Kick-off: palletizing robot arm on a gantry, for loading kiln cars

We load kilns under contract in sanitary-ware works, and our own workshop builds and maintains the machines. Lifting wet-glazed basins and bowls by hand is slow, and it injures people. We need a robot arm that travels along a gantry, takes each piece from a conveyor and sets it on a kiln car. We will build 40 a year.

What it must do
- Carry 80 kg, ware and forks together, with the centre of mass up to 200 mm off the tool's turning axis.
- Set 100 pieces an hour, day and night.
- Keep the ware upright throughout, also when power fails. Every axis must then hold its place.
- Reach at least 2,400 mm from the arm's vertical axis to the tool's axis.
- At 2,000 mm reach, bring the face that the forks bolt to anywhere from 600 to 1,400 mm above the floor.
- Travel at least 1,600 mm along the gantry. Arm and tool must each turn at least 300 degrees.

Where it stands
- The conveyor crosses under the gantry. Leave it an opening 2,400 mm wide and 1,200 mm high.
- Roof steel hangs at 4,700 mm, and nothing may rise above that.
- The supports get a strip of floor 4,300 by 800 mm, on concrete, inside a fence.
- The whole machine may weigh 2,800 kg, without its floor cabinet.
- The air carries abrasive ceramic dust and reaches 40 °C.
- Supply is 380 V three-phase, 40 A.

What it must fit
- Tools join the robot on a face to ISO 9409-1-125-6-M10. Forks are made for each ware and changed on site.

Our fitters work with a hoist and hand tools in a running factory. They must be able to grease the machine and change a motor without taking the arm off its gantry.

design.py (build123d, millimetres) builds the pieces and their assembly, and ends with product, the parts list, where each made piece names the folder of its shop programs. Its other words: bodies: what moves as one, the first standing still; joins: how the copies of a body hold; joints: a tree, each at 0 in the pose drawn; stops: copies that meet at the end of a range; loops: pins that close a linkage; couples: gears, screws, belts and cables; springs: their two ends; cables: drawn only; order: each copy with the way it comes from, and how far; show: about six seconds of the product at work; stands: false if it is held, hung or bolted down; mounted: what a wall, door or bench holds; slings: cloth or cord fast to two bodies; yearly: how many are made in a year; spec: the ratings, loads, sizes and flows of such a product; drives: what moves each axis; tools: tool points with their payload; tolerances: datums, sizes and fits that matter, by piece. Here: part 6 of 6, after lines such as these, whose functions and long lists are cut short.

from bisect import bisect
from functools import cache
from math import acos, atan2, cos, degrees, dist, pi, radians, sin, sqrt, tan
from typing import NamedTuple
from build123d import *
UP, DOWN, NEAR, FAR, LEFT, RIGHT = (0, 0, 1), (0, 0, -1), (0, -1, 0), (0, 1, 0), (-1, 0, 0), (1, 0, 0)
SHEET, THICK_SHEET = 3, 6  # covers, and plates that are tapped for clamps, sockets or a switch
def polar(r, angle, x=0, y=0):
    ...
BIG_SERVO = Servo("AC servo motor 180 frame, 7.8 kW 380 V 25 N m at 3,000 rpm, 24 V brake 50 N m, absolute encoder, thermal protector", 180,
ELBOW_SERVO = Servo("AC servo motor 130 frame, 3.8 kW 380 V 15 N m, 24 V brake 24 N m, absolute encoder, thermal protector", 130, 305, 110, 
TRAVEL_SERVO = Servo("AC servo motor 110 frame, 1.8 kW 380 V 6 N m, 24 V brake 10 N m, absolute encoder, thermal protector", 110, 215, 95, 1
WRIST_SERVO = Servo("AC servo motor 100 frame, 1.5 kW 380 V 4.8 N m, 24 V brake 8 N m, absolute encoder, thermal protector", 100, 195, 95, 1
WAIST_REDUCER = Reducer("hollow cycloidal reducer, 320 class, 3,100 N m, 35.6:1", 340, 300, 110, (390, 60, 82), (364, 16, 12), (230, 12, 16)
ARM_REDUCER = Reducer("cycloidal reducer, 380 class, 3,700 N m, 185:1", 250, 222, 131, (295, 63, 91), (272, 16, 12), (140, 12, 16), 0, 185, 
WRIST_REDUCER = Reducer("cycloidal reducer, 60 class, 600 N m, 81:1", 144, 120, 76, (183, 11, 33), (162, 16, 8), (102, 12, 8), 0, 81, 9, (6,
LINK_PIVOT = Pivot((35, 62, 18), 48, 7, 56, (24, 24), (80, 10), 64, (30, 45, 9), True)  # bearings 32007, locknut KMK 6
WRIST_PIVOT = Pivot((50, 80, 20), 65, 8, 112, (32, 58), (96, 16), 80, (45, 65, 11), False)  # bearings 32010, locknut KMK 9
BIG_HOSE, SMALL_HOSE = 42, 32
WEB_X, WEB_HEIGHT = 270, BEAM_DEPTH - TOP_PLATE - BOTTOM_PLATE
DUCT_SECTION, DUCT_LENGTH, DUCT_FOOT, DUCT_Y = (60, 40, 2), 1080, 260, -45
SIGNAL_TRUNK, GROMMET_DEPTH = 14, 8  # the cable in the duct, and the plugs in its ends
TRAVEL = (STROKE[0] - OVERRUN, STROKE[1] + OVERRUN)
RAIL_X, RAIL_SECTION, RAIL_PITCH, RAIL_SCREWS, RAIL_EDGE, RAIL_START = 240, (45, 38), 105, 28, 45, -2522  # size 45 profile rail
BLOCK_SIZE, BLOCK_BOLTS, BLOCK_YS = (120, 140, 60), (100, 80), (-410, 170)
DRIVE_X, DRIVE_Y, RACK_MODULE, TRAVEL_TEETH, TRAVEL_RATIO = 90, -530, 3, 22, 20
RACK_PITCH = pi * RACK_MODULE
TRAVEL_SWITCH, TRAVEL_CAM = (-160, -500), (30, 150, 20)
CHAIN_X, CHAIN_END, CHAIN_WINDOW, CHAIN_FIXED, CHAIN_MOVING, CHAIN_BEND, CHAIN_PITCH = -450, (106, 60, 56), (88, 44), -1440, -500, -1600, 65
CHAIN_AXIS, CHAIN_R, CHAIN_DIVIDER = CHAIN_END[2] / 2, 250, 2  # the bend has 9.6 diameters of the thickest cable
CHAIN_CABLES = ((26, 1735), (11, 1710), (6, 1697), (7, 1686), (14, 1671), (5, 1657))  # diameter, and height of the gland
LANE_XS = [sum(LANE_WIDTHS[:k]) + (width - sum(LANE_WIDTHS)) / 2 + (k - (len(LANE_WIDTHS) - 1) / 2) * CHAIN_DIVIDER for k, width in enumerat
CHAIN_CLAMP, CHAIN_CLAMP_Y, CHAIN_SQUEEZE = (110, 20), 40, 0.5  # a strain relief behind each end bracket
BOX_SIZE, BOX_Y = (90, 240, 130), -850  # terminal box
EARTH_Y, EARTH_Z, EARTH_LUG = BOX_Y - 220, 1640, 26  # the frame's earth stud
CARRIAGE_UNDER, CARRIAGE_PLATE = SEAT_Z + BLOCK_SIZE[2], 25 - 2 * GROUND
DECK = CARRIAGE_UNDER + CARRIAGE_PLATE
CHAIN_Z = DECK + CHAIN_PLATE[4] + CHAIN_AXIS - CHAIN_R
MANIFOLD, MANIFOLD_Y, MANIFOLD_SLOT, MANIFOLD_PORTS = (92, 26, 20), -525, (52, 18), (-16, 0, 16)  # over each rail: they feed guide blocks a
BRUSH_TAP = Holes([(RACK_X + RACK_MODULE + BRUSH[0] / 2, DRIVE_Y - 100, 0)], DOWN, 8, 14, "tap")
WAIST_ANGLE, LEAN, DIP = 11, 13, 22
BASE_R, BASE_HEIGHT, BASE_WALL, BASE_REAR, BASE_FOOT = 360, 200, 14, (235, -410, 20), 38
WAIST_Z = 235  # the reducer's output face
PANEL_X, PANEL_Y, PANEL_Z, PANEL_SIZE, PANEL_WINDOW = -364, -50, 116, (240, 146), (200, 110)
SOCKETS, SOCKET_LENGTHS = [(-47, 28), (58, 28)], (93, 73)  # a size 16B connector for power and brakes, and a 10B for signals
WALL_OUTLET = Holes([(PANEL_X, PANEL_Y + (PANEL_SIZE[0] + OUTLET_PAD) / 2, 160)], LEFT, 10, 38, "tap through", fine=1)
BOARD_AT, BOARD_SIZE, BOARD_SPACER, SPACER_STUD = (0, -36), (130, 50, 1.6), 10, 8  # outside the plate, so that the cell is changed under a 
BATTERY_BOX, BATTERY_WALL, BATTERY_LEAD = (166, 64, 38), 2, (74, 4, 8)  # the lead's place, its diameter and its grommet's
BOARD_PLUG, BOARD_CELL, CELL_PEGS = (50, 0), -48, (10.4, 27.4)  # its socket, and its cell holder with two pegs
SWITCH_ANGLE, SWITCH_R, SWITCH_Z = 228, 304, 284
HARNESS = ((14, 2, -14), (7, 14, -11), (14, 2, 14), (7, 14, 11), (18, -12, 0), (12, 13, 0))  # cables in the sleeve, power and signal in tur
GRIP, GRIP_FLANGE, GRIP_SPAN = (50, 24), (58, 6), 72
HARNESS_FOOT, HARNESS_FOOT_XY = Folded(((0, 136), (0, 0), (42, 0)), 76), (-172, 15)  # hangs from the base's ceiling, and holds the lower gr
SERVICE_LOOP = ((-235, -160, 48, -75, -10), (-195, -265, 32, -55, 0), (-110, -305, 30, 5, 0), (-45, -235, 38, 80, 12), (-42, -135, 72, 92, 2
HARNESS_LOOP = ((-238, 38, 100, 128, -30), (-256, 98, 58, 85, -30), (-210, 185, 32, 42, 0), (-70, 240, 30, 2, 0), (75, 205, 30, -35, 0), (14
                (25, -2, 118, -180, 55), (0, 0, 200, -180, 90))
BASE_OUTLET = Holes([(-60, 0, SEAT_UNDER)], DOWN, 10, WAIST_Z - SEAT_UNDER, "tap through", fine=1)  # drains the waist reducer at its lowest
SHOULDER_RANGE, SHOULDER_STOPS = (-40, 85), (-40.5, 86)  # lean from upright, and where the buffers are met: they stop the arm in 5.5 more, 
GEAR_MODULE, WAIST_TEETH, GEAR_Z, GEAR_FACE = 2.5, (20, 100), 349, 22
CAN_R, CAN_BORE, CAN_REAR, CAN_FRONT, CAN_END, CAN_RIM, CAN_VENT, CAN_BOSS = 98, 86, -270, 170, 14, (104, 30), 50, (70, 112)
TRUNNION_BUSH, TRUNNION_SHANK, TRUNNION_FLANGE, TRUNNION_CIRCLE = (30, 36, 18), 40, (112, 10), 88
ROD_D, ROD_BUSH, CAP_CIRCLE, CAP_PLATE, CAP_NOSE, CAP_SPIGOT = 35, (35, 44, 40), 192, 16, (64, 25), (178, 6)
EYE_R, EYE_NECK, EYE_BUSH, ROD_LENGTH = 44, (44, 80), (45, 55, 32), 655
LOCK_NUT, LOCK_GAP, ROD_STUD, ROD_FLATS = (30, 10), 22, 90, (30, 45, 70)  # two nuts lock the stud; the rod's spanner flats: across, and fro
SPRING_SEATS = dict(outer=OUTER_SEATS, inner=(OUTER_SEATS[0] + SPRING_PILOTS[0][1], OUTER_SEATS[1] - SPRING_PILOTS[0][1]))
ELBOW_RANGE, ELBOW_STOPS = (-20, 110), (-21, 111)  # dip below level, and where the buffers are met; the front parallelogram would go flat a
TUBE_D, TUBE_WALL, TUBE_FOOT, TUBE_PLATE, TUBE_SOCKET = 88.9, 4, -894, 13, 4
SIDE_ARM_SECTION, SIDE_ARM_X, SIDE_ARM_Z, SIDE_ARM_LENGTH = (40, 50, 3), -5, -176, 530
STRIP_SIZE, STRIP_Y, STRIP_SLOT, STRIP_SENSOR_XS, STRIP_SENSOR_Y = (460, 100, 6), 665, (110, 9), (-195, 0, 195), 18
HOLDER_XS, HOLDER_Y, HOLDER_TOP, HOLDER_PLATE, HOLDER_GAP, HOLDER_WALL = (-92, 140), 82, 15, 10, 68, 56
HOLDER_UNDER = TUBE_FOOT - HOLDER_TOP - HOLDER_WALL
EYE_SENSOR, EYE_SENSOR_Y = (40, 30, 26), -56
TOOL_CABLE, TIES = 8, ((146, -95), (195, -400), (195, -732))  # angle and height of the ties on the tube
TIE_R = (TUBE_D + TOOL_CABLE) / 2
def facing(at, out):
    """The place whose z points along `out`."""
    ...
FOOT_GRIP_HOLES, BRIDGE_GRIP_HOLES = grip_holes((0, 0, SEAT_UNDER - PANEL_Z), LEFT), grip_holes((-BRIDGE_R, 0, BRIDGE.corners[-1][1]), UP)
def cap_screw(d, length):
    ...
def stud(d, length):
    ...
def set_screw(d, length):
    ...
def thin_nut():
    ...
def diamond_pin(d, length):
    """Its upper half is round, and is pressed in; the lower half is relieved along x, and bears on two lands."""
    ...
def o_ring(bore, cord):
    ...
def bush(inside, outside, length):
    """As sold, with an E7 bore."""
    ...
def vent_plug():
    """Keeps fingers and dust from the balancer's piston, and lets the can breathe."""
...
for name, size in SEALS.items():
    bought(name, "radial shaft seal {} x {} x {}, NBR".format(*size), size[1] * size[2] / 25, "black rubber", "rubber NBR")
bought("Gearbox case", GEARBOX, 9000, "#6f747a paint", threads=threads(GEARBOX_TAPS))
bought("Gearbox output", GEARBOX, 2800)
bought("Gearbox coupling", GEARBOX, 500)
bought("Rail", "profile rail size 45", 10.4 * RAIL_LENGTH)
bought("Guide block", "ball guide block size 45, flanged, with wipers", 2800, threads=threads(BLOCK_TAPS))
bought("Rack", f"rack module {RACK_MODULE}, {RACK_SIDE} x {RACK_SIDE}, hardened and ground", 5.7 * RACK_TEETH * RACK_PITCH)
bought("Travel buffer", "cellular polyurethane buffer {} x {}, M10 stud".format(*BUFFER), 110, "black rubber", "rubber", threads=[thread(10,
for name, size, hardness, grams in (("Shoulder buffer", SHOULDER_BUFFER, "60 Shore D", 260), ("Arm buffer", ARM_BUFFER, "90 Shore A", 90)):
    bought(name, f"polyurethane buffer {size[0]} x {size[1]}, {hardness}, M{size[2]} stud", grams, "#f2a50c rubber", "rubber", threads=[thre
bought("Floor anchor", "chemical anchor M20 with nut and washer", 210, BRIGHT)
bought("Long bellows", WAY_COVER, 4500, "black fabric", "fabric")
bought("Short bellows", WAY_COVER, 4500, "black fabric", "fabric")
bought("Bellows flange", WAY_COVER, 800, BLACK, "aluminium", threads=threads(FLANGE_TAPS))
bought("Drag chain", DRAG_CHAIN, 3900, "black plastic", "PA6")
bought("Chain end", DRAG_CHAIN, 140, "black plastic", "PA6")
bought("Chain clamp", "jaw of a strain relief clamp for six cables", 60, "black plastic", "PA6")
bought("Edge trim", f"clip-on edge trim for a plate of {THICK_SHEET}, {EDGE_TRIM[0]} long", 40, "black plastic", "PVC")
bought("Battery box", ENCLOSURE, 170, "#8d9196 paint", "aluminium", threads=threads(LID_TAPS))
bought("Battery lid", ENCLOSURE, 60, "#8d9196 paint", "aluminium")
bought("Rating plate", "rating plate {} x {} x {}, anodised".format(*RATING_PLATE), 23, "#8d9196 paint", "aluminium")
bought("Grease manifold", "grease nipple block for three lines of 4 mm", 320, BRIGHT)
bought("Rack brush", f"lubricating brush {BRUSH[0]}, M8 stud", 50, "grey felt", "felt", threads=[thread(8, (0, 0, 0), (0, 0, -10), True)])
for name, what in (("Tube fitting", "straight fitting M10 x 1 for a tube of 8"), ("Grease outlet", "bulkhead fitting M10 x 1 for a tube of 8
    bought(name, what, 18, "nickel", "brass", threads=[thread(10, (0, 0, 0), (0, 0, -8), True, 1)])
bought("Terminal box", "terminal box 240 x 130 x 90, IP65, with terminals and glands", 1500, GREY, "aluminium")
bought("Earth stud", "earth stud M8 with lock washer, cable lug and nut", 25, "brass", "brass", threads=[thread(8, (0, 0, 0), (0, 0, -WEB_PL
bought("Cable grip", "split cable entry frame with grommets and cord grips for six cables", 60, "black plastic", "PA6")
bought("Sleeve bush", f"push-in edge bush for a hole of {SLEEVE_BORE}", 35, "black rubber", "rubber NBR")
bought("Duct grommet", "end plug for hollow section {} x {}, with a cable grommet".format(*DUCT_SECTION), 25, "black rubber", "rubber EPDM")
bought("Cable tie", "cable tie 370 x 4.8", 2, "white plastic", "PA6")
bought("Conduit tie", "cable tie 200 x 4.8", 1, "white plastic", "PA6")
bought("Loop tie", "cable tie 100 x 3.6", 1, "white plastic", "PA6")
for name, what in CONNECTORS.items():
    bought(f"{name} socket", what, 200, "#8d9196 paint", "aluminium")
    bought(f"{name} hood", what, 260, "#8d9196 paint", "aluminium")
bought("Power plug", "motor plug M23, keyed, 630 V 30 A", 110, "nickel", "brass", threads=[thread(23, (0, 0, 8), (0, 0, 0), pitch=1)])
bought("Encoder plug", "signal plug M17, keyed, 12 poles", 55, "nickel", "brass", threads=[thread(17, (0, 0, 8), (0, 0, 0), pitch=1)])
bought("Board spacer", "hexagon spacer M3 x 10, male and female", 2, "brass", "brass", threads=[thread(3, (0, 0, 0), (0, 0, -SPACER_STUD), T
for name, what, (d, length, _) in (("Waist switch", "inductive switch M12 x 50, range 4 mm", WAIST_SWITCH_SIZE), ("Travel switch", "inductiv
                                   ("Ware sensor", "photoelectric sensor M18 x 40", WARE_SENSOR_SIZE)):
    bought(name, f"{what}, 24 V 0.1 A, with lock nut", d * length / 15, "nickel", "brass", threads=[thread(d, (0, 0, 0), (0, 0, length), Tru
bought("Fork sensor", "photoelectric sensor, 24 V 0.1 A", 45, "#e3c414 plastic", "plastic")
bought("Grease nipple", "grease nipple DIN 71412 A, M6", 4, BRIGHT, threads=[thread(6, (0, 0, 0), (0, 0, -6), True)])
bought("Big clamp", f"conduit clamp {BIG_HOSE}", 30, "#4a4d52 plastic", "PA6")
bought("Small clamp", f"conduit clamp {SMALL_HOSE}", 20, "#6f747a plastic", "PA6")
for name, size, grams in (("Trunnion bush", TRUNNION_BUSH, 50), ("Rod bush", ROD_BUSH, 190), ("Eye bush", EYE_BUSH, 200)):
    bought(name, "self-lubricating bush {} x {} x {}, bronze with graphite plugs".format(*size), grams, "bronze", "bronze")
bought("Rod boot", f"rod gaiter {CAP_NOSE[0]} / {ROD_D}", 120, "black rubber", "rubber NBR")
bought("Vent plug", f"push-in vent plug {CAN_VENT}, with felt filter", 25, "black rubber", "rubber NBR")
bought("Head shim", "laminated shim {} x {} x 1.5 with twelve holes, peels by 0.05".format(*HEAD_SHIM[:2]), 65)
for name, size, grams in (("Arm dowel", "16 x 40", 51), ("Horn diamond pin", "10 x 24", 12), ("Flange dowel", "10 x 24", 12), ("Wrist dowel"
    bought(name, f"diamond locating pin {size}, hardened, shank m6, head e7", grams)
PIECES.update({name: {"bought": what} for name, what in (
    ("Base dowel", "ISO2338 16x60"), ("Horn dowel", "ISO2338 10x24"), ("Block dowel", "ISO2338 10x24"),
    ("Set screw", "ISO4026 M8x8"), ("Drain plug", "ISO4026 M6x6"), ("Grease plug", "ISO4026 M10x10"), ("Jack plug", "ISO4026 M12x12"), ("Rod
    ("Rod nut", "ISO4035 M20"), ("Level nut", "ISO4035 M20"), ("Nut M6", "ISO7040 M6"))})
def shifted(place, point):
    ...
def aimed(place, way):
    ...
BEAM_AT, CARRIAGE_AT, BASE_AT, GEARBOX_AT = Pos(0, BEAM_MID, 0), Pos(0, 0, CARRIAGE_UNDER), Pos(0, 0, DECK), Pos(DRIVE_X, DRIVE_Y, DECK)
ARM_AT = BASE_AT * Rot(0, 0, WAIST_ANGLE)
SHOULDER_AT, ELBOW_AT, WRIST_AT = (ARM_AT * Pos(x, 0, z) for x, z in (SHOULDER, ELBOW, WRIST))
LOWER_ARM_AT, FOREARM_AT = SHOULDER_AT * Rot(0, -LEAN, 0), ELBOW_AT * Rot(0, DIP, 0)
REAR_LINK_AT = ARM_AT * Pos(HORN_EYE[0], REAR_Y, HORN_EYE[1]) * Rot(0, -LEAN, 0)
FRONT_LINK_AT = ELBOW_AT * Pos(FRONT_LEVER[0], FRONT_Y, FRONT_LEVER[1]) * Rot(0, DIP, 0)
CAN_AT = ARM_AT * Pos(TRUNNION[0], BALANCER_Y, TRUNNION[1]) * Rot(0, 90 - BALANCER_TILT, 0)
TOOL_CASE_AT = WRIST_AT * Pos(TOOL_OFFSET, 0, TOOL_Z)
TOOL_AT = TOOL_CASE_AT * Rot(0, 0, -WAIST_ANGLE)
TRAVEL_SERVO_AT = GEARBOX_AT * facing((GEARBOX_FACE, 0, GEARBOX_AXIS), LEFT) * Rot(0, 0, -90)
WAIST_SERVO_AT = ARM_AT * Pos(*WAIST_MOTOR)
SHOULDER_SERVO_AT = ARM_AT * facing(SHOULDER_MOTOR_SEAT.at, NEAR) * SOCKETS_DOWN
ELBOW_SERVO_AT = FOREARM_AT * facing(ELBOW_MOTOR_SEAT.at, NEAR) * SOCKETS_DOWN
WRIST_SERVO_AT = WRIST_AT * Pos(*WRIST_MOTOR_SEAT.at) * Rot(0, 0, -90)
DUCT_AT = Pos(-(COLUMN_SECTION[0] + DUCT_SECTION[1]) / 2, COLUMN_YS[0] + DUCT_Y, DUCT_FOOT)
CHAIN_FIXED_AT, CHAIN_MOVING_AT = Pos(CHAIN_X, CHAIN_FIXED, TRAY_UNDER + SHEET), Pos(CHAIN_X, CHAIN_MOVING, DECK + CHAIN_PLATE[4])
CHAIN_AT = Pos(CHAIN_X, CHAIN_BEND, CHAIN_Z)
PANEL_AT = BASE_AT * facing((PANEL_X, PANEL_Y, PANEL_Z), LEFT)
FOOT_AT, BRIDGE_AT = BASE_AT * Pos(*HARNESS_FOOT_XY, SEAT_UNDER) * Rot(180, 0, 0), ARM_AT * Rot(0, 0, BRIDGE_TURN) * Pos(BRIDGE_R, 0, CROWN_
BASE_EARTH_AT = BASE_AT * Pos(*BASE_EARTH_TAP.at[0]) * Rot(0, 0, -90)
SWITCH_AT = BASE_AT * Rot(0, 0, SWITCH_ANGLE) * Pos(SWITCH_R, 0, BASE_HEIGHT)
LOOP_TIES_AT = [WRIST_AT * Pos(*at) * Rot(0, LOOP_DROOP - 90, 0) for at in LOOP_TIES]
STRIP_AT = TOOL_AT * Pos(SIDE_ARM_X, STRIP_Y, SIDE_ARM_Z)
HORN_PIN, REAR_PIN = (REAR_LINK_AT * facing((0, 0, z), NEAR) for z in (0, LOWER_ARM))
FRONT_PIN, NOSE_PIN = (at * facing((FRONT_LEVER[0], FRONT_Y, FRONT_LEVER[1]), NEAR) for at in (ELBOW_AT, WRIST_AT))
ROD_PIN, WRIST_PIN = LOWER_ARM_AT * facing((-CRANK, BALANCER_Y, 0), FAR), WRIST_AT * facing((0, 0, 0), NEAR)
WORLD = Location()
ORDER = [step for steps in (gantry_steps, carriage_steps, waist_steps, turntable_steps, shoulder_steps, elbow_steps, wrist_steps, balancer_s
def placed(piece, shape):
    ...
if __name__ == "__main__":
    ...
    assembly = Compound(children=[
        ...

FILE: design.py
        *placed("Elbow servo O-ring", o_ring(*O_RINGS["Elbow servo O-ring"])),  # Elbow servo O-ring
        *placed("Link locknut", locknut(LINK_PIVOT)),  # Link locknut
        *placed("Wrist reducer case", reducer_parts(WRIST_REDUCER)["case"]),  # Wrist reducer case
        *placed("Wrist reducer carrier", reducer_parts(WRIST_REDUCER)["carrier"]),  # Wrist reducer carrier
        *placed("Wrist reducer disc", reducer_parts(WRIST_REDUCER)["disc"]),  # Wrist reducer disc
        *placed("Wrist reducer crank", reducer_parts(WRIST_REDUCER)["crank"]),  # Wrist reducer crank
        *placed("Wrist dowel", diamond_pin(6, 16)),  # Wrist dowel
        *placed("Wrist input gear", input_gear(*INPUT_GEARS["Wrist input gear"])),  # Wrist input gear
        *placed("Wrist reducer O-ring", o_ring(*O_RINGS["Wrist reducer O-ring"])),  # Wrist reducer O-ring
        *placed("Wrist servo case", servo_parts(WRIST_SERVO)["case"]),  # Wrist servo case
        *placed("Wrist servo rotor", servo_parts(WRIST_SERVO)["rotor"]),  # Wrist servo rotor
        *placed("Wrist servo stator", servo_parts(WRIST_SERVO)["stator"]),  # Wrist servo stator
        *placed("Wrist servo brake", servo_parts(WRIST_SERVO)["brake"]),  # Wrist servo brake
        *placed("Wrist servo encoder", servo_parts(WRIST_SERVO)["encoder"]),  # Wrist servo encoder
        *placed("Wrist servo cap", servo_parts(WRIST_SERVO)["cap"]),  # Wrist servo cap
        *placed("Wrist servo O-ring", o_ring(*O_RINGS["Wrist servo O-ring"])),  # Wrist servo O-ring
        *placed("Wrist locknut", locknut(WRIST_PIVOT)),  # Wrist locknut
        *placed("Trunnion bush", bush(*TRUNNION_BUSH)),  # Trunnion bush
        *placed("Vent plug", vent_plug()),  # Vent plug
        *placed("Rod bush", bush(*ROD_BUSH)),  # Rod bush
        *placed("Rod boot", rod_boot()),  # Rod boot
        *placed("Rod stud", stud(20, ROD_STUD)),  # Rod stud
        *placed("Rod nut", thin_nut()),  # Rod nut
        *placed("Level nut", thin_nut()),  # Level nut
        *placed("Eye bush", bush(*EYE_BUSH)),  # Eye bush
        *placed("Jack plug", set_screw(12, 12)),  # Jack plug
        *placed("Ware sensor", barrel_sensor(*WARE_SENSOR_SIZE)),  # Ware sensor
        *placed("Fork sensor", box_sensor()),  # Fork sensor
        *placed("Flange dowel", diamond_pin(10, 24)),  # Flange dowel
        *placed("Cable tie", cable_tie()),  # Cable tie
        *placed("Conduit tie", conduit_tie()),  # Conduit tie
        *placed("Loop tie", loop_tie()),  # Loop tie
        *placed("Edge trim", edge_trim()),  # Edge trim
        *placed("Big clamp", hose_clamp(BIG_HOSE)),  # Big clamp
        *placed("Small clamp", hose_clamp(SMALL_HOSE)),  # Small clamp

        *placed("Long bellows", bellows(0)),  # Long bellows
        *placed("Short bellows", bellows(1)),  # Short bellows
        *placed("Bellows flange", bellows_flange()),  # Bellows flange
        *placed("Screw M3x6", cap_screw(3, 6)),  # Screw M3x6
        *placed("Screw M4x10", cap_screw(4, 10)),  # Screw M4x10
        *placed("Screw M4x50", cap_screw(4, 50)),  # Screw M4x50
        *placed("Screw M6x10", cap_screw(6, 10)),  # Screw M6x10
        *placed("Screw M6x12", cap_screw(6, 12)),  # Screw M6x12
        *placed("Screw M6x14", cap_screw(6, 14)),  # Screw M6x14
        *placed("Screw M6x16", cap_screw(6, 16)),  # Screw M6x16
        *placed("Screw M6x25", cap_screw(6, 25)),  # Screw M6x25
        *placed("Screw M6x30", cap_screw(6, 30)),  # Screw M6x30
        *placed("Screw M6x50", cap_screw(6, 50)),  # Screw M6x50
        *placed("Screw M6x70", cap_screw(6, 70)),  # Screw M6x70
        *placed("Screw M8x20", cap_screw(8, 20)),  # Screw M8x20
        *placed("Screw M8x22", cap_screw(8, 22)),  # Screw M8x22
        *placed("Screw M8x25", cap_screw(8, 25)),  # Screw M8x25
        *placed("Screw M8x30", cap_screw(8, 30)),  # Screw M8x30
        *placed("Screw M8x35", cap_screw(8, 35)),  # Screw M8x35
        *placed("Screw M8x40", cap_screw(8, 40)),  # Screw M8x40
        *placed("Screw M8x45", cap_screw(8, 45)),  # Screw M8x45
        *placed("Screw M8x70", cap_screw(8, 70)),  # Screw M8x70
        *placed("Screw M10x25", cap_screw(10, 25)),  # Screw M10x25
        *placed("Screw M10x30", cap_screw(10, 30)),  # Screw M10x30
        *placed("Screw M10x35", cap_screw(10, 35)),  # Screw M10x35
        *placed("Screw M12x30", cap_screw(12, 30)),  # Screw M12x30
        *placed("Screw M12x40", cap_screw(12, 40)),  # Screw M12x40
        *placed("Screw M12x45", cap_screw(12, 45)),  # Screw M12x45
        *placed("Screw M12x50", cap_screw(12, 50)),  # Screw M12x50
        *placed("Screw M12x55", cap_screw(12, 55)),  # Screw M12x55
        *placed("Screw M12x60", cap_screw(12, 60)),  # Screw M12x60
        *placed("Screw M12x65", cap_screw(12, 65)),  # Screw M12x65
        *placed("Screw M16x40", cap_screw(16, 40)),  # Screw M16x40
        *placed("Screw M16x50", cap_screw(16, 50)),  # Screw M16x50
        *placed("Screw M20x40", cap_screw(20, 40)),  # Screw M20x40
        *placed("Screw M20x50", cap_screw(20, 50)),  # Screw M20x50
    ])


# ---------------------------------------------------------------- joints, drives and wiring

def hinge(name, on, moves, place, way=FAR, **more):
    return {"name": name, "type": "hinge", "on": on, "moves": moves, "at": shifted(place, (0, 0, 0)), "axis": aimed(place, way), **more}


def loop(first, second, pin):
    return {"between": [first, second], "at": shifted(pin, (0, 0, 0)), "axis": aimed(pin, DOWN)}


def geared(follows, drive, ratio, between, **more):
    return {"follows": follows, "drive": drive, "ratio": ratio, "between": between, **more}


def drive(joint, servo, copy, rated, peak, speed):
    return {"joint": joint, "by": [f"{servo} stator-{copy}", f"{servo} rotor-{copy}"], "rated": rated, "peak": peak, "speed": speed, "brake": True}


def cable(d, finish, *legs):
    """Legs are (body, place, points in that place)."""
    points = [(body, Vector(shifted(place, point))) for body, place, *run in legs for point in run]
    ways = [(b[1] - a[1]).normalized() for a, b in zip(points, points[1:])]
    return {"d": d, "finish": finish, "through": [[body, list(at), [round(v, 3) for v in (a + b).normalized()]] for (body, at), a, b in zip(points, [ways[0], *ways], [*ways, ways[-1]])]}


def into_plug(body, place, servo, socket):
    (x, y, z), _ = servo_sockets(servo)[socket]
    return body, place, (x, y, z - 80), (x, y, z - 56)


def through_the_chain(k, finish, *legs):
    """From its gland in the terminal box along its lane of the drag chain, and on along `legs`. The bend, which rolls at half the speed, goes with the carriage"""
    (d, z), x, gland, clamped = CHAIN_CABLES[k], LANE_XS[k], BOX_Y - BOX_SIZE[1] / 2, CHAIN_CLAMP_Y + CHAIN_CLAMP[1] / 2
    start, end = Vector(BOX_GLAND_X, gland - 15, z), Vector(CHAIN_X + x, CHAIN_FIXED + clamped + 20, CHAIN_Z - CHAIN_R)
    drop = [(start.X + (end.X - start.X) * out, start.Y + (end.Y - start.Y) * n / (len(CHAIN_FEED) - 1), start.Z + (end.Z - start.Z) * down) for n, (out, down) in enumerate(CHAIN_FEED)]
    run = lambda *ys: [(x, y, CHAIN_AXIS) for y in ys]
    bend = [(x, *polar(CHAIN_R, a)) for a in range(270, 89, -15)]
    return cable(d, finish, ("frame", WORLD, (BOX_GLAND_X, gland, z), *drop), ("frame", CHAIN_FIXED_AT, *run(clamped, 0, -CHAIN_END[1])),
                 ("carriage", CHAIN_AT, *bend), ("carriage", CHAIN_MOVING_AT, *run(-1000, -CHAIN_END[1], 0, clamped, clamped + 15)), *legs)


def up_the_waist(k, *legs):
    """A cable of the harness: from the back of a base connector through the service loop, the lower grip, the slack loop, the sleeve and the upper grip, and on along `legs`."""
    (d, x, y), (a, b), reach = HARNESS[k], SOCKETS[k % 2], GRIP[1] / 2
    grip = [(HARNESS_FOOT_XY[0] + side * reach, HARNESS_FOOT_XY[1], PANEL_Z, 180, 0) for side in (1, -1)]
    lay = [("carriage", BASE_AT * Pos(*at) * Rot(0, 0, heading) * Rot(0, 90 - rise, 0), (x, y, 0)) for *at, heading, rise in (*SERVICE_LOOP, *grip, *HARNESS_LOOP)]
    return cable(d, SIGNAL if k % 2 else POWER, ("carriage", PANEL_AT, *((a + 1.4 * y, b, z) for z in (SOCKET_BACK, SOCKET_BACK - 12))), *lay,
                 ("turntable", BRIDGE_AT * Pos(*BRIDGE_GRIP_HOLES[0].at[0]), (x, y, -60), (x, y, -reach), (x, y, reach), (x, y, 2 * reach)), *legs)


def grease_line(side, port, *points):
    """From a nipple block down through the carriage, and under it along `points` (x, y)."""
    x, z = side * (RAIL_X + MANIFOLD_PORTS[port]), CARRIAGE_UNDER - 10
    return cable(4, "white plastic", ("carriage", WORLD, (x, MANIFOLD_Y, DECK), (x, MANIFOLD_Y, CARRIAGE_UNDER + 4), *((side * a, b, z) for a, b in points)))


CHAIN_FEED = ((0, 0), (0.12, 0.04), (0.45, 0.18), (0.78, 0.5), (0.96, 0.82), (1, 0.97), (1, 1))  # from the glands to the tray: shares of the way out, and down
BOX_GLAND_X, BLOCK_ENDS = -WEB_X - BOX_SIZE[0] / 2, [y - BLOCK_SIZE[1] / 2 for y in BLOCK_YS]
POWER, SIGNAL, EARTH, RUBBER = "#e8641b rubber", "#3fa35c rubber", "green and yellow plastic", "black rubber"
SOCKET_BACK, HOOD_END = THICK_SHEET - 14, THICK_SHEET + 104
TIED = [(*polar(TIE_R, angle), z) for angle, z in TIES]
SENSOR_SPLICE = (*TIED[0][:2], -115)
# Supply: the floor cabinet, which is left out, feeds the terminal box through a power and a signal trunk. It holds the main switch, and a fuse for each rail.
#   380 V three-phase, 40 A, with earth (10 mm2 to the stud on the beam, and by the drag chain to the stud on the base): five servo drives in the cabinet. 24 V, 10 A: brakes. 24 V, 2 A: switches and sensors.
#   5 V, 1.5 A: encoders, from their drives. 3.6 V, 0.5 mA: back-up of the arm's four encoders, from the cell on the battery board, behind its fuse and diodes; drive 0 has its own cell.
# Travel servo: drive 0 (5 A, 15 A peak), 4 x 1.5 mm2 and brake pair, through the drag chain; its encoder to drive 0, through the drag chain.
# Waist and shoulder servos: drives 1 and 2 (14 A, 35 A peak), 4 x 4 mm2 and brake pair each; their encoders to drives 1 and 2; by drag chain, base connectors and sleeve.
# Elbow servo: drive 3 (9 A, 27 A peak), 4 x 2.5 mm2 and brake pair; encoder to drive 3; the same way, then in the large conduit.
# Wrist servo: drive 4 (4 A, 12 A peak), 4 x 1.5 mm2 and brake pair; encoder to drive 4; the same way, then in the small conduit.
# Each brake has a 24 V 1.5 A output of its drive, each thermal protector an input. Fork sensor and ware sensors: inputs 1 to 4, by the tool cable and the signal harness.
# Power connector: 12 poles of 40 A take the arm's twelve phases, and 16 of 10 A its four brake pairs and four thermal protectors. Signal connector: 24 poles for the encoders, 6 for the tool's sensors, 3 for the waist switch.
# Travel limit switch: stop input 1; waist reference switch: input 5; both by the drag chain. The stop buttons of cabinet, pendant and fence open the main contactor and close all brakes.
CABLES = [
    cable(28, RUBBER, ("frame", WORLD, (-700, 260, 14), (-450, 240, 60), (-345, 226, 400), (-345, 216, 1200), (-345, 200, 1400), (-345, 190, 1540), (-340, 90, 1645), (-315, -200, 1655), (-315, BOX_Y + 200, 1655), (-315, BOX_Y + BOX_SIZE[1] / 2, 1655))),
    cable(SIGNAL_TRUNK, RUBBER, ("frame", DUCT_AT, (-400, 0, 7 - DUCT_FOOT), (-150, 0, -220), (0, 0, -60), (0, 0, 0), (0, 0, 60), (0, 0, DUCT_LENGTH - 60), (0, 0, DUCT_LENGTH), (-8, 0, DUCT_LENGTH + 40), (-110, 0, DUCT_LENGTH + 190)),
          ("frame", WORLD, (-335, 420, 1590), (-330, 360, 1680), (-315, 100, 1700), (-315, BOX_Y + 200, 1700), (-315, BOX_Y + BOX_SIZE[1] / 2, 1700))),
    cable(6, EARTH, ("frame", WORLD, (-300, BOX_Y - BOX_SIZE[1] / 2, EARTH_Z + 5), (-296, BOX_Y - 145, EARTH_Z + 3), (-WEB_X - 7, EARTH_Y + EARTH_LUG + 20, EARTH_Z), (-WEB_X - 6, EARTH_Y + EARTH_LUG, EARTH_Z))),
    through_the_chain(0, POWER, ("carriage", BASE_AT, (-508, -355, 45), (-565, -270, 65), (-590, -190, 78), (-563, -123, 86)), ("carriage", PANEL_AT, (*SOCKETS[0], HOOD_END + 26), (*SOCKETS[0], HOOD_END))),
    through_the_chain(1, POWER, ("carriage", BASE_AT, (-445, -398, 52), (-400, -385, 78), (-330, -415, 90), (-245, -444, 97), (-80, -445, 130), (-35, -455, 185), (-40, -500, 220)), into_plug("carriage", TRAVEL_SERVO_AT, TRAVEL_SERVO, 0)),
    through_the_chain(2, EARTH, ("carriage", BASE_AT, (-432, -365, 42), (-380, -290, 120), (-335, -235, 195)), ("carriage", BASE_EARTH_AT, (EARTH_LUG + 25, -4, 9), (EARTH_LUG, 0, 6))),
    through_the_chain(3, SIGNAL, ("carriage", BASE_AT, (-422, -410, 46), (-390, -408, 62), (-330, -438, 80), (-200, -458, 104), (-100, -458, 135), (-58, -462, 185), (-62, -495, 218)), into_plug("carriage", TRAVEL_SERVO_AT, TRAVEL_SERVO, 1)),
    through_the_chain(4, SIGNAL, ("carriage", BASE_AT, (-442, -380, 22), (-500, -315, 15), (-630, -200, 30), (-610, -40, 80)), ("carriage", PANEL_AT, (*SOCKETS[1], 160), (*SOCKETS[1], HOOD_END))),
    through_the_chain(5, RUBBER, ("carriage", BASE_AT, (-398, -420, 36), (-374, -426, 42), (-330, -470, 55), (-195, -495, 62), (*TRAVEL_SWITCH, 45), (*TRAVEL_SWITCH, TRAVEL_SWITCH_SIZE[1] - TRAVEL_SWITCH_SIZE[2]))),
    *(grease_line(side, 2, (RAIL_X + 10, MANIFOLD_Y + 16), (RAIL_X, BLOCK_ENDS[0])) for side in (-1, 1)),
    *(grease_line(side, 1, (RAIL_X - 14, MANIFOLD_Y + 12), (176, BLOCK_ENDS[0] - 8), (172, BLOCK_ENDS[0] + 30), (172, BLOCK_ENDS[1] - 90), (RAIL_X, BLOCK_ENDS[1] - 20), (RAIL_X, BLOCK_ENDS[1])) for side in (-1, 1)),
    grease_line(1, 0, (RAIL_X - 26, MANIFOLD_Y - 14), (150, BRUSH_TAP.at[0][1] + 15), (BRUSH_TAP.at[0][0] + 8, BRUSH_TAP.at[0][1])),
    cable(8, "white plastic", ("carriage", BASE_AT * facing(BASE_OUTLET.at[0], DOWN), (0, 0, 18), (0, 0, 30)), ("carriage", BASE_AT, (-72, 28, 152), (-115, 75, 154), (-190, 88, 160)),
          ("carriage", BASE_AT * facing(WALL_OUTLET.at[0], LEFT), (0, 0, -50), (0, 0, -8))),
    cable(5, RUBBER, ("carriage", PANEL_AT, (SOCKETS[1][0], SOCKETS[1][1] - 10, HOOD_END), (SOCKETS[1][0], SOCKETS[1][1] - 25, 140)), ("carriage", BASE_AT, (-490, -140, 130), (-370, -230, 170), (-295, -245, 212)),
          ("carriage", SWITCH_AT, (52, -30, 45), (52, -8, 74), (44, 0, SWITCH_Z - BASE_HEIGHT), (THICK_SHEET + WAIST_SWITCH_SIZE[1] - WAIST_SWITCH_SIZE[2], 0, SWITCH_Z - BASE_HEIGHT))),
    cable(BATTERY_LEAD[1], RUBBER, ("carriage", PANEL_AT * Pos(*BOARD_AT), (BOARD_PLUG[0], 0, 26), (BOARD_PLUG[0] + 2, 0, 35), (62, 0, 41), (BATTERY_LEAD[0] - 2, 0, 35), *((BATTERY_LEAD[0], 0, z) for z in (22, 10, -8, -24))),
          ("carriage", PANEL_AT * Pos(*SOCKETS[1]), (17, -50, -46), (20, -16, -48), (22, 0, -26), (22, 0, SOCKET_BACK))),
    up_the_waist(0, ("turntable", ARM_AT, (32, -6, 528), (80, -35, 545), (112, -85, 545), (109, -125, 570)), into_plug("turntable", WAIST_SERVO_AT, BIG_SERVO, 0)),
    up_the_waist(1, ("turntable", ARM_AT, (32, 18, 520), (90, 5, 525), (135, -50, 520), (130, -120, 535), (110, -162, 580)), into_plug("turntable", WAIST_SERVO_AT, BIG_SERVO, 1)),
    up_the_waist(2, ("turntable", ARM_AT, (-2, 0, 560), (55, -15, 595), (128, -62, 565), (200, -92, 508), (290, -95, 510), (355, -110, 548)), into_plug("turntable", SHOULDER_SERVO_AT, BIG_SERVO, 0)),
    up_the_waist(3, ("turntable", ARM_AT, (0, 20, 570), (60, 10, 612), (138, -50, 580), (205, -78, 492), (290, -80, 490), (390, -108, 540)), into_plug("turntable", SHOULDER_SERVO_AT, BIG_SERVO, 1)),
    up_the_waist(4, ("turntable", ARM_AT, (-25, -18, 538), (-90, -30, 555), (-200, -42, 538), (-300, -58, 505), (-360, -50, 462), (-392, -20, 424))),
    up_the_waist(5, ("turntable", ARM_AT, (-12, 32, 525), (-60, 30, 552), (-130, -2, 566), (-200, -20, 557), (-305, -44, 522), (-366, -38, 474), (-395, -12, 436))),
    cable(BIG_HOSE, RUBBER, ("turntable", ARM_AT, (-393, -17, 429), (-409, 17, 401), (-422, 58, 386), (-428, 82, 384), (-423, 226, 382), (-344, 347, 382), (-221, 424, 382), (-79, 457, 383), (30, 456, 383)),
          ("lower arm", ARM_AT, (208, 424, 366), (346, 377, 366), (472, 322, 408), (565, 274, 507)),
          ("lower arm", LOWER_ARM_AT, (193, 253, -73), (199, 253, -31), (196, 253, 90), (162, 253, 229), (139, 253, 348), (129, 253, 388), (83, 250, 500), (48, 247, 571), (32, 247, 609), (-60, 275, 780), (-200, 280, 960)),
          ("bracket", ELBOW_AT, (-320, 286, 40), (-360, 278, 220), (-305, 180, 332), (-164, 70, 346)), ("forearm", ELBOW_AT, (8, -30, 298), (140, -125, 190)),
          ("forearm", FOREARM_AT, (136, -149, 165), (152, -149, 125))),
    cable(12, POWER, ("forearm", FOREARM_AT, (146, -155, 124), (165, -170, 50), (150, -180, -40), (95, -175, -110), (30, -190, -100)), into_plug("forearm", ELBOW_SERVO_AT, ELBOW_SERVO, 0)),
    cable(7, SIGNAL, ("forearm", FOREARM_AT, (156, -159, 128), (182, -180, 50), (170, -190, -50), (105, -185, -128), (15, -200, -118)), into_plug("forearm", ELBOW_SERVO_AT, ELBOW_SERVO, 1)),
    cable(16, RUBBER, ("forearm", FOREARM_AT, (156, -141, 127), (168, -144, 60), (175, -144, 15), (200, -144, 2))),
    cable(SMALL_HOSE, RUBBER, ("forearm", FOREARM_AT, (200, -144, 2), (240, -144, 2), (369, -140, -10), (535, -132, 0), (583, -132, 0), (701, -132, 8), (819, -132, 0), (862, -132, 0)),
          ("wrist", WRIST_AT, (-105, -126, -40), (-75, -125, -120), (-20, -120, -168), (30, -114, -142), (60, -110, -99), (84, -110, -68))),
    cable(10, POWER, ("wrist", WRIST_AT, (88, -110, -72), (125, -110, -50), (190, -98, -52)), into_plug("wrist", WRIST_SERVO_AT, WRIST_SERVO, 0)),
    cable(7, SIGNAL, ("wrist", WRIST_AT, (81, -106, -62), (115, -106, -38), (170, -96, -38)), into_plug("wrist", WRIST_SERVO_AT, WRIST_SERVO, 1)),
    cable(TOOL_CABLE, "#4a4d52 rubber", ("wrist", WRIST_AT, (86, -118, -68), (149, -122, -66), (246, -106, -71), (310, -102, -88)), *(("wrist", at, (TOOL_CABLE / 2, 0, 0)) for at in LOOP_TIES_AT),
          ("wrist", WRIST_AT, (412, -98, -132), (434, -97, -152), (422, -97, -176), (396, -98, -164)), *(("wrist", at, (-TOOL_CABLE / 2, 0, 0)) for at in LOOP_TIES_AT[::-1]),
          ("wrist", WRIST_AT, (306, -104, -97), (240, -110, -80), (170, -120, -80), (122, -122, -108), (104, -112, -170)),
          ("tool", TOOL_CASE_AT, (-118, -66, -40)), ("tool", TOOL_AT, (-72, -68, -140), (-62, -60, -236), (-92, -64, -327), (-100, -52, -385), (-82, -24, -345), (-75, 7, -220), (-88, 40, -110), (-76, 44, -64), (-50, 33, -62), TIED[0], SENSOR_SPLICE)),
    cable(TOOL_CABLE, "#4a4d52 rubber", ("tool", TOOL_AT, SENSOR_SPLICE, (-52, 24, -140), (-54, 14, -205), (-52, -8, -320), TIED[1], (-49, -13, -480), (-49, -13, -650), TIED[2], (-58, -28, -825), (-94, -50, -862), (-112, EYE_SENSOR_Y, TUBE_FOOT + 20),
                                (-112, EYE_SENSOR_Y, TUBE_FOOT - HOLDER_TOP / 2 + EYE_SENSOR[2] / 2))),
    *(cable(4, RUBBER, ("tool", STRIP_AT, (x, STRIP_SENSOR_Y, 24), (x, STRIP_SENSOR_Y, 32), *(((0.88 * x, 32, 30), (0.6 * x, 34, 12), (0.25 * x, 25, 24)) if x else ((0, 4, 44),)), (x / 40, -15, 34), (x / 40, -60, 31), (x / 40, -120, 31)),
            ("tool", TOOL_AT, (SIDE_ARM_X + x / 40, 240, SIDE_ARM_Z + 31), (SIDE_ARM_X + x / 40, 175, SIDE_ARM_Z + 40), (-25, 105 + x / 40, -120), SENSOR_SPLICE)) for x in STRIP_SENSOR_XS)]

product = {
    "name": "Kiln-car loading robot on a gantry",
    "yearly": 40,
    "pieces": PIECES,
    "bodies": BODIES,
    "joins": JOINS,
    "joints": [
        {"name": "travel", "type": "slide", "on": "frame", "moves": "carriage", "at": [0, 0, DECK], "axis": FAR, "range": TRAVEL},
        hinge("travel pinion", "carriage", "travel pinion", GEARBOX_AT, UP),
        hinge("travel rotor", "carriage", "travel rotor", TRAVEL_SERVO_AT, UP),
        hinge("waist", "carriage", "turntable", ARM_AT * Pos(0, 0, WAIST_Z), UP, range=[-90 - WAIST_ANGLE, 270 - WAIST_ANGLE]),
        hinge("waist gear", "turntable", "waist gear", ARM_AT * Pos(0, 0, GEAR_Z), UP),
        hinge("waist rotor", "turntable", "waist rotor", WAIST_SERVO_AT, UP),
        hinge("shoulder", "turntable", "lower arm", SHOULDER_AT, range=[LEAN + lean for lean in SHOULDER_RANGE]),
        hinge("shoulder rotor", "turntable", "shoulder rotor", SHOULDER_SERVO_AT, DOWN),
        hinge("bracket", "lower arm", "bracket", ELBOW_AT),
        hinge("rear link", "turntable", "rear link", REAR_LINK_AT),
        # The elbow has its whole range once the shoulder leans forward; nearer upright, the controller keeps it short of the buffer on the head.
        hinge("elbow", "bracket", "forearm", ELBOW_AT, range=[dip - DIP for dip in ELBOW_RANGE], after={"shoulder": 60}),
        hinge("elbow rotor", "forearm", "elbow rotor", ELBOW_SERVO_AT, DOWN),
        hinge("wrist", "forearm", "wrist", WRIST_AT),
        hinge("front link", "bracket", "front link", FRONT_LINK_AT),
        hinge("tool", "wrist", "tool", TOOL_AT, UP, range=[-180, 180]),
        hinge("tool rotor", "wrist", "tool rotor", WRIST_SERVO_AT, UP),
        hinge("balancer can", "turntable", "balancer can", CAN_AT),
        {"name": "balancer rod", "type": "slide", "on": "balancer can", "moves": "balancer rod", "at": shifted(CAN_AT, (0, 0, CAN_FRONT)), "axis": aimed(CAN_AT, UP), "range": [-10, 215]}],
    "loops": [loop("rear link", "bracket", REAR_PIN), loop("front link", "wrist", NOSE_PIN), loop("balancer rod", "lower arm", ROD_PIN)],
    "stops": [{"joint": "travel", "at": end, "between": ["Stop block-3", f"Travel buffer-{k + 1}"]} for k, end in enumerate(TRAVEL)],

    "couples": [
        geared("travel pinion", "travel", 360 / (RACK_PITCH * TRAVEL_TEETH), ["Travel pinion-1", "Rack-1"]),
        geared("travel rotor", "travel pinion", TRAVEL_RATIO, ["Gearbox coupling-1", "Gearbox output-1"], unit=True),
        geared("waist gear", "waist", -WAIST_REDUCER.ratio, ["Centre gear-1", "Waist reducer carrier-1"], unit=True),
        geared("waist rotor", "waist gear", -WAIST_TEETH[1] / WAIST_TEETH[0], ["Waist pinion-1", "Centre gear-1"]),
        geared("shoulder rotor", "shoulder", ARM_REDUCER.ratio, ["Shoulder input gear-1", "Arm reducer crank-1"], unit=True),
        geared("elbow rotor", "elbow", -ARM_REDUCER.ratio, ["Elbow input gear-1", "Arm reducer crank-4"], unit=True),
        geared("tool rotor", "tool", WRIST_REDUCER.ratio, ["Wrist input gear-1", "Wrist reducer crank-1"], unit=True)],
    "springs": [{"copy": f"{which.title()} spring-1", "from": ["balancer rod", shifted(CAN_AT, (0, 0, start))], "to": ["balancer can", shifted(CAN_AT, (0, 0, end))]} for which, (start, end) in SPRING_SEATS.items()],
    "slings": [[name, "frame", "carriage"] for name in ("Long bellows-1", "Short bellows-1")],
    # Each rating is the lesser of the reducer's own, and of motor times ratio times 0.8 (0.92 on the rack). The balancer takes up to 1,200 N m off the shoulder.
    "drives": [drive("travel", "Travel servo", 1, 3300, 9000, 500), drive("waist", "Main servo", 1, 3100, 7800, 100), drive("shoulder", "Main servo", 2, 3700, 9300, 97),
               drive("elbow", "Elbow servo", 1, 2200, 6600, 81), drive("tool", "Wrist servo", 1, 300, 900, 220)],
    "tools": [{"on": "Holder top-1", "at": shifted(TOOL_AT, (0, 0, HOLDER_UNDER - HOLDER_PLATE)), "payload_kg": 80}],
    # The two are screwed together on the bench, and both dowel holes are reamed through them; they are then marked, parted and cleaned, and stay a pair.
    "tolerances": {"together": [["Base", "Carriage"]]},
    "cables": CABLES,
    "order": ORDER,
    "show": [{"move": {"shoulder": 45, "elbow": 25, "tool": -90}, "seconds": 1.2},
             {"move": {"shoulder": 20, "elbow": 0}, "seconds": 0.8},
             {"move": {"travel": -1200, "waist": -35, "tool": 35}, "seconds": 3},
             {"move": {"shoulder": 60, "elbow": 20}, "seconds": 1},
             {"move": {"shoulder": 0, "elbow": 0}, "seconds": 1},
             {"move": {"travel": 0, "waist": 0, "tool": 0}, "seconds": 3}],
    "spec": {"grams": 2500000, "volts": 380},
    "stands": False,  # anchored to the floor, inside a fence that is left out
    "mounted": ["Foot plate-1", "Foot plate-2", *(f"Floor anchor-{k + 1}" for k in range(len(PLACES["Floor anchor"])))],
}
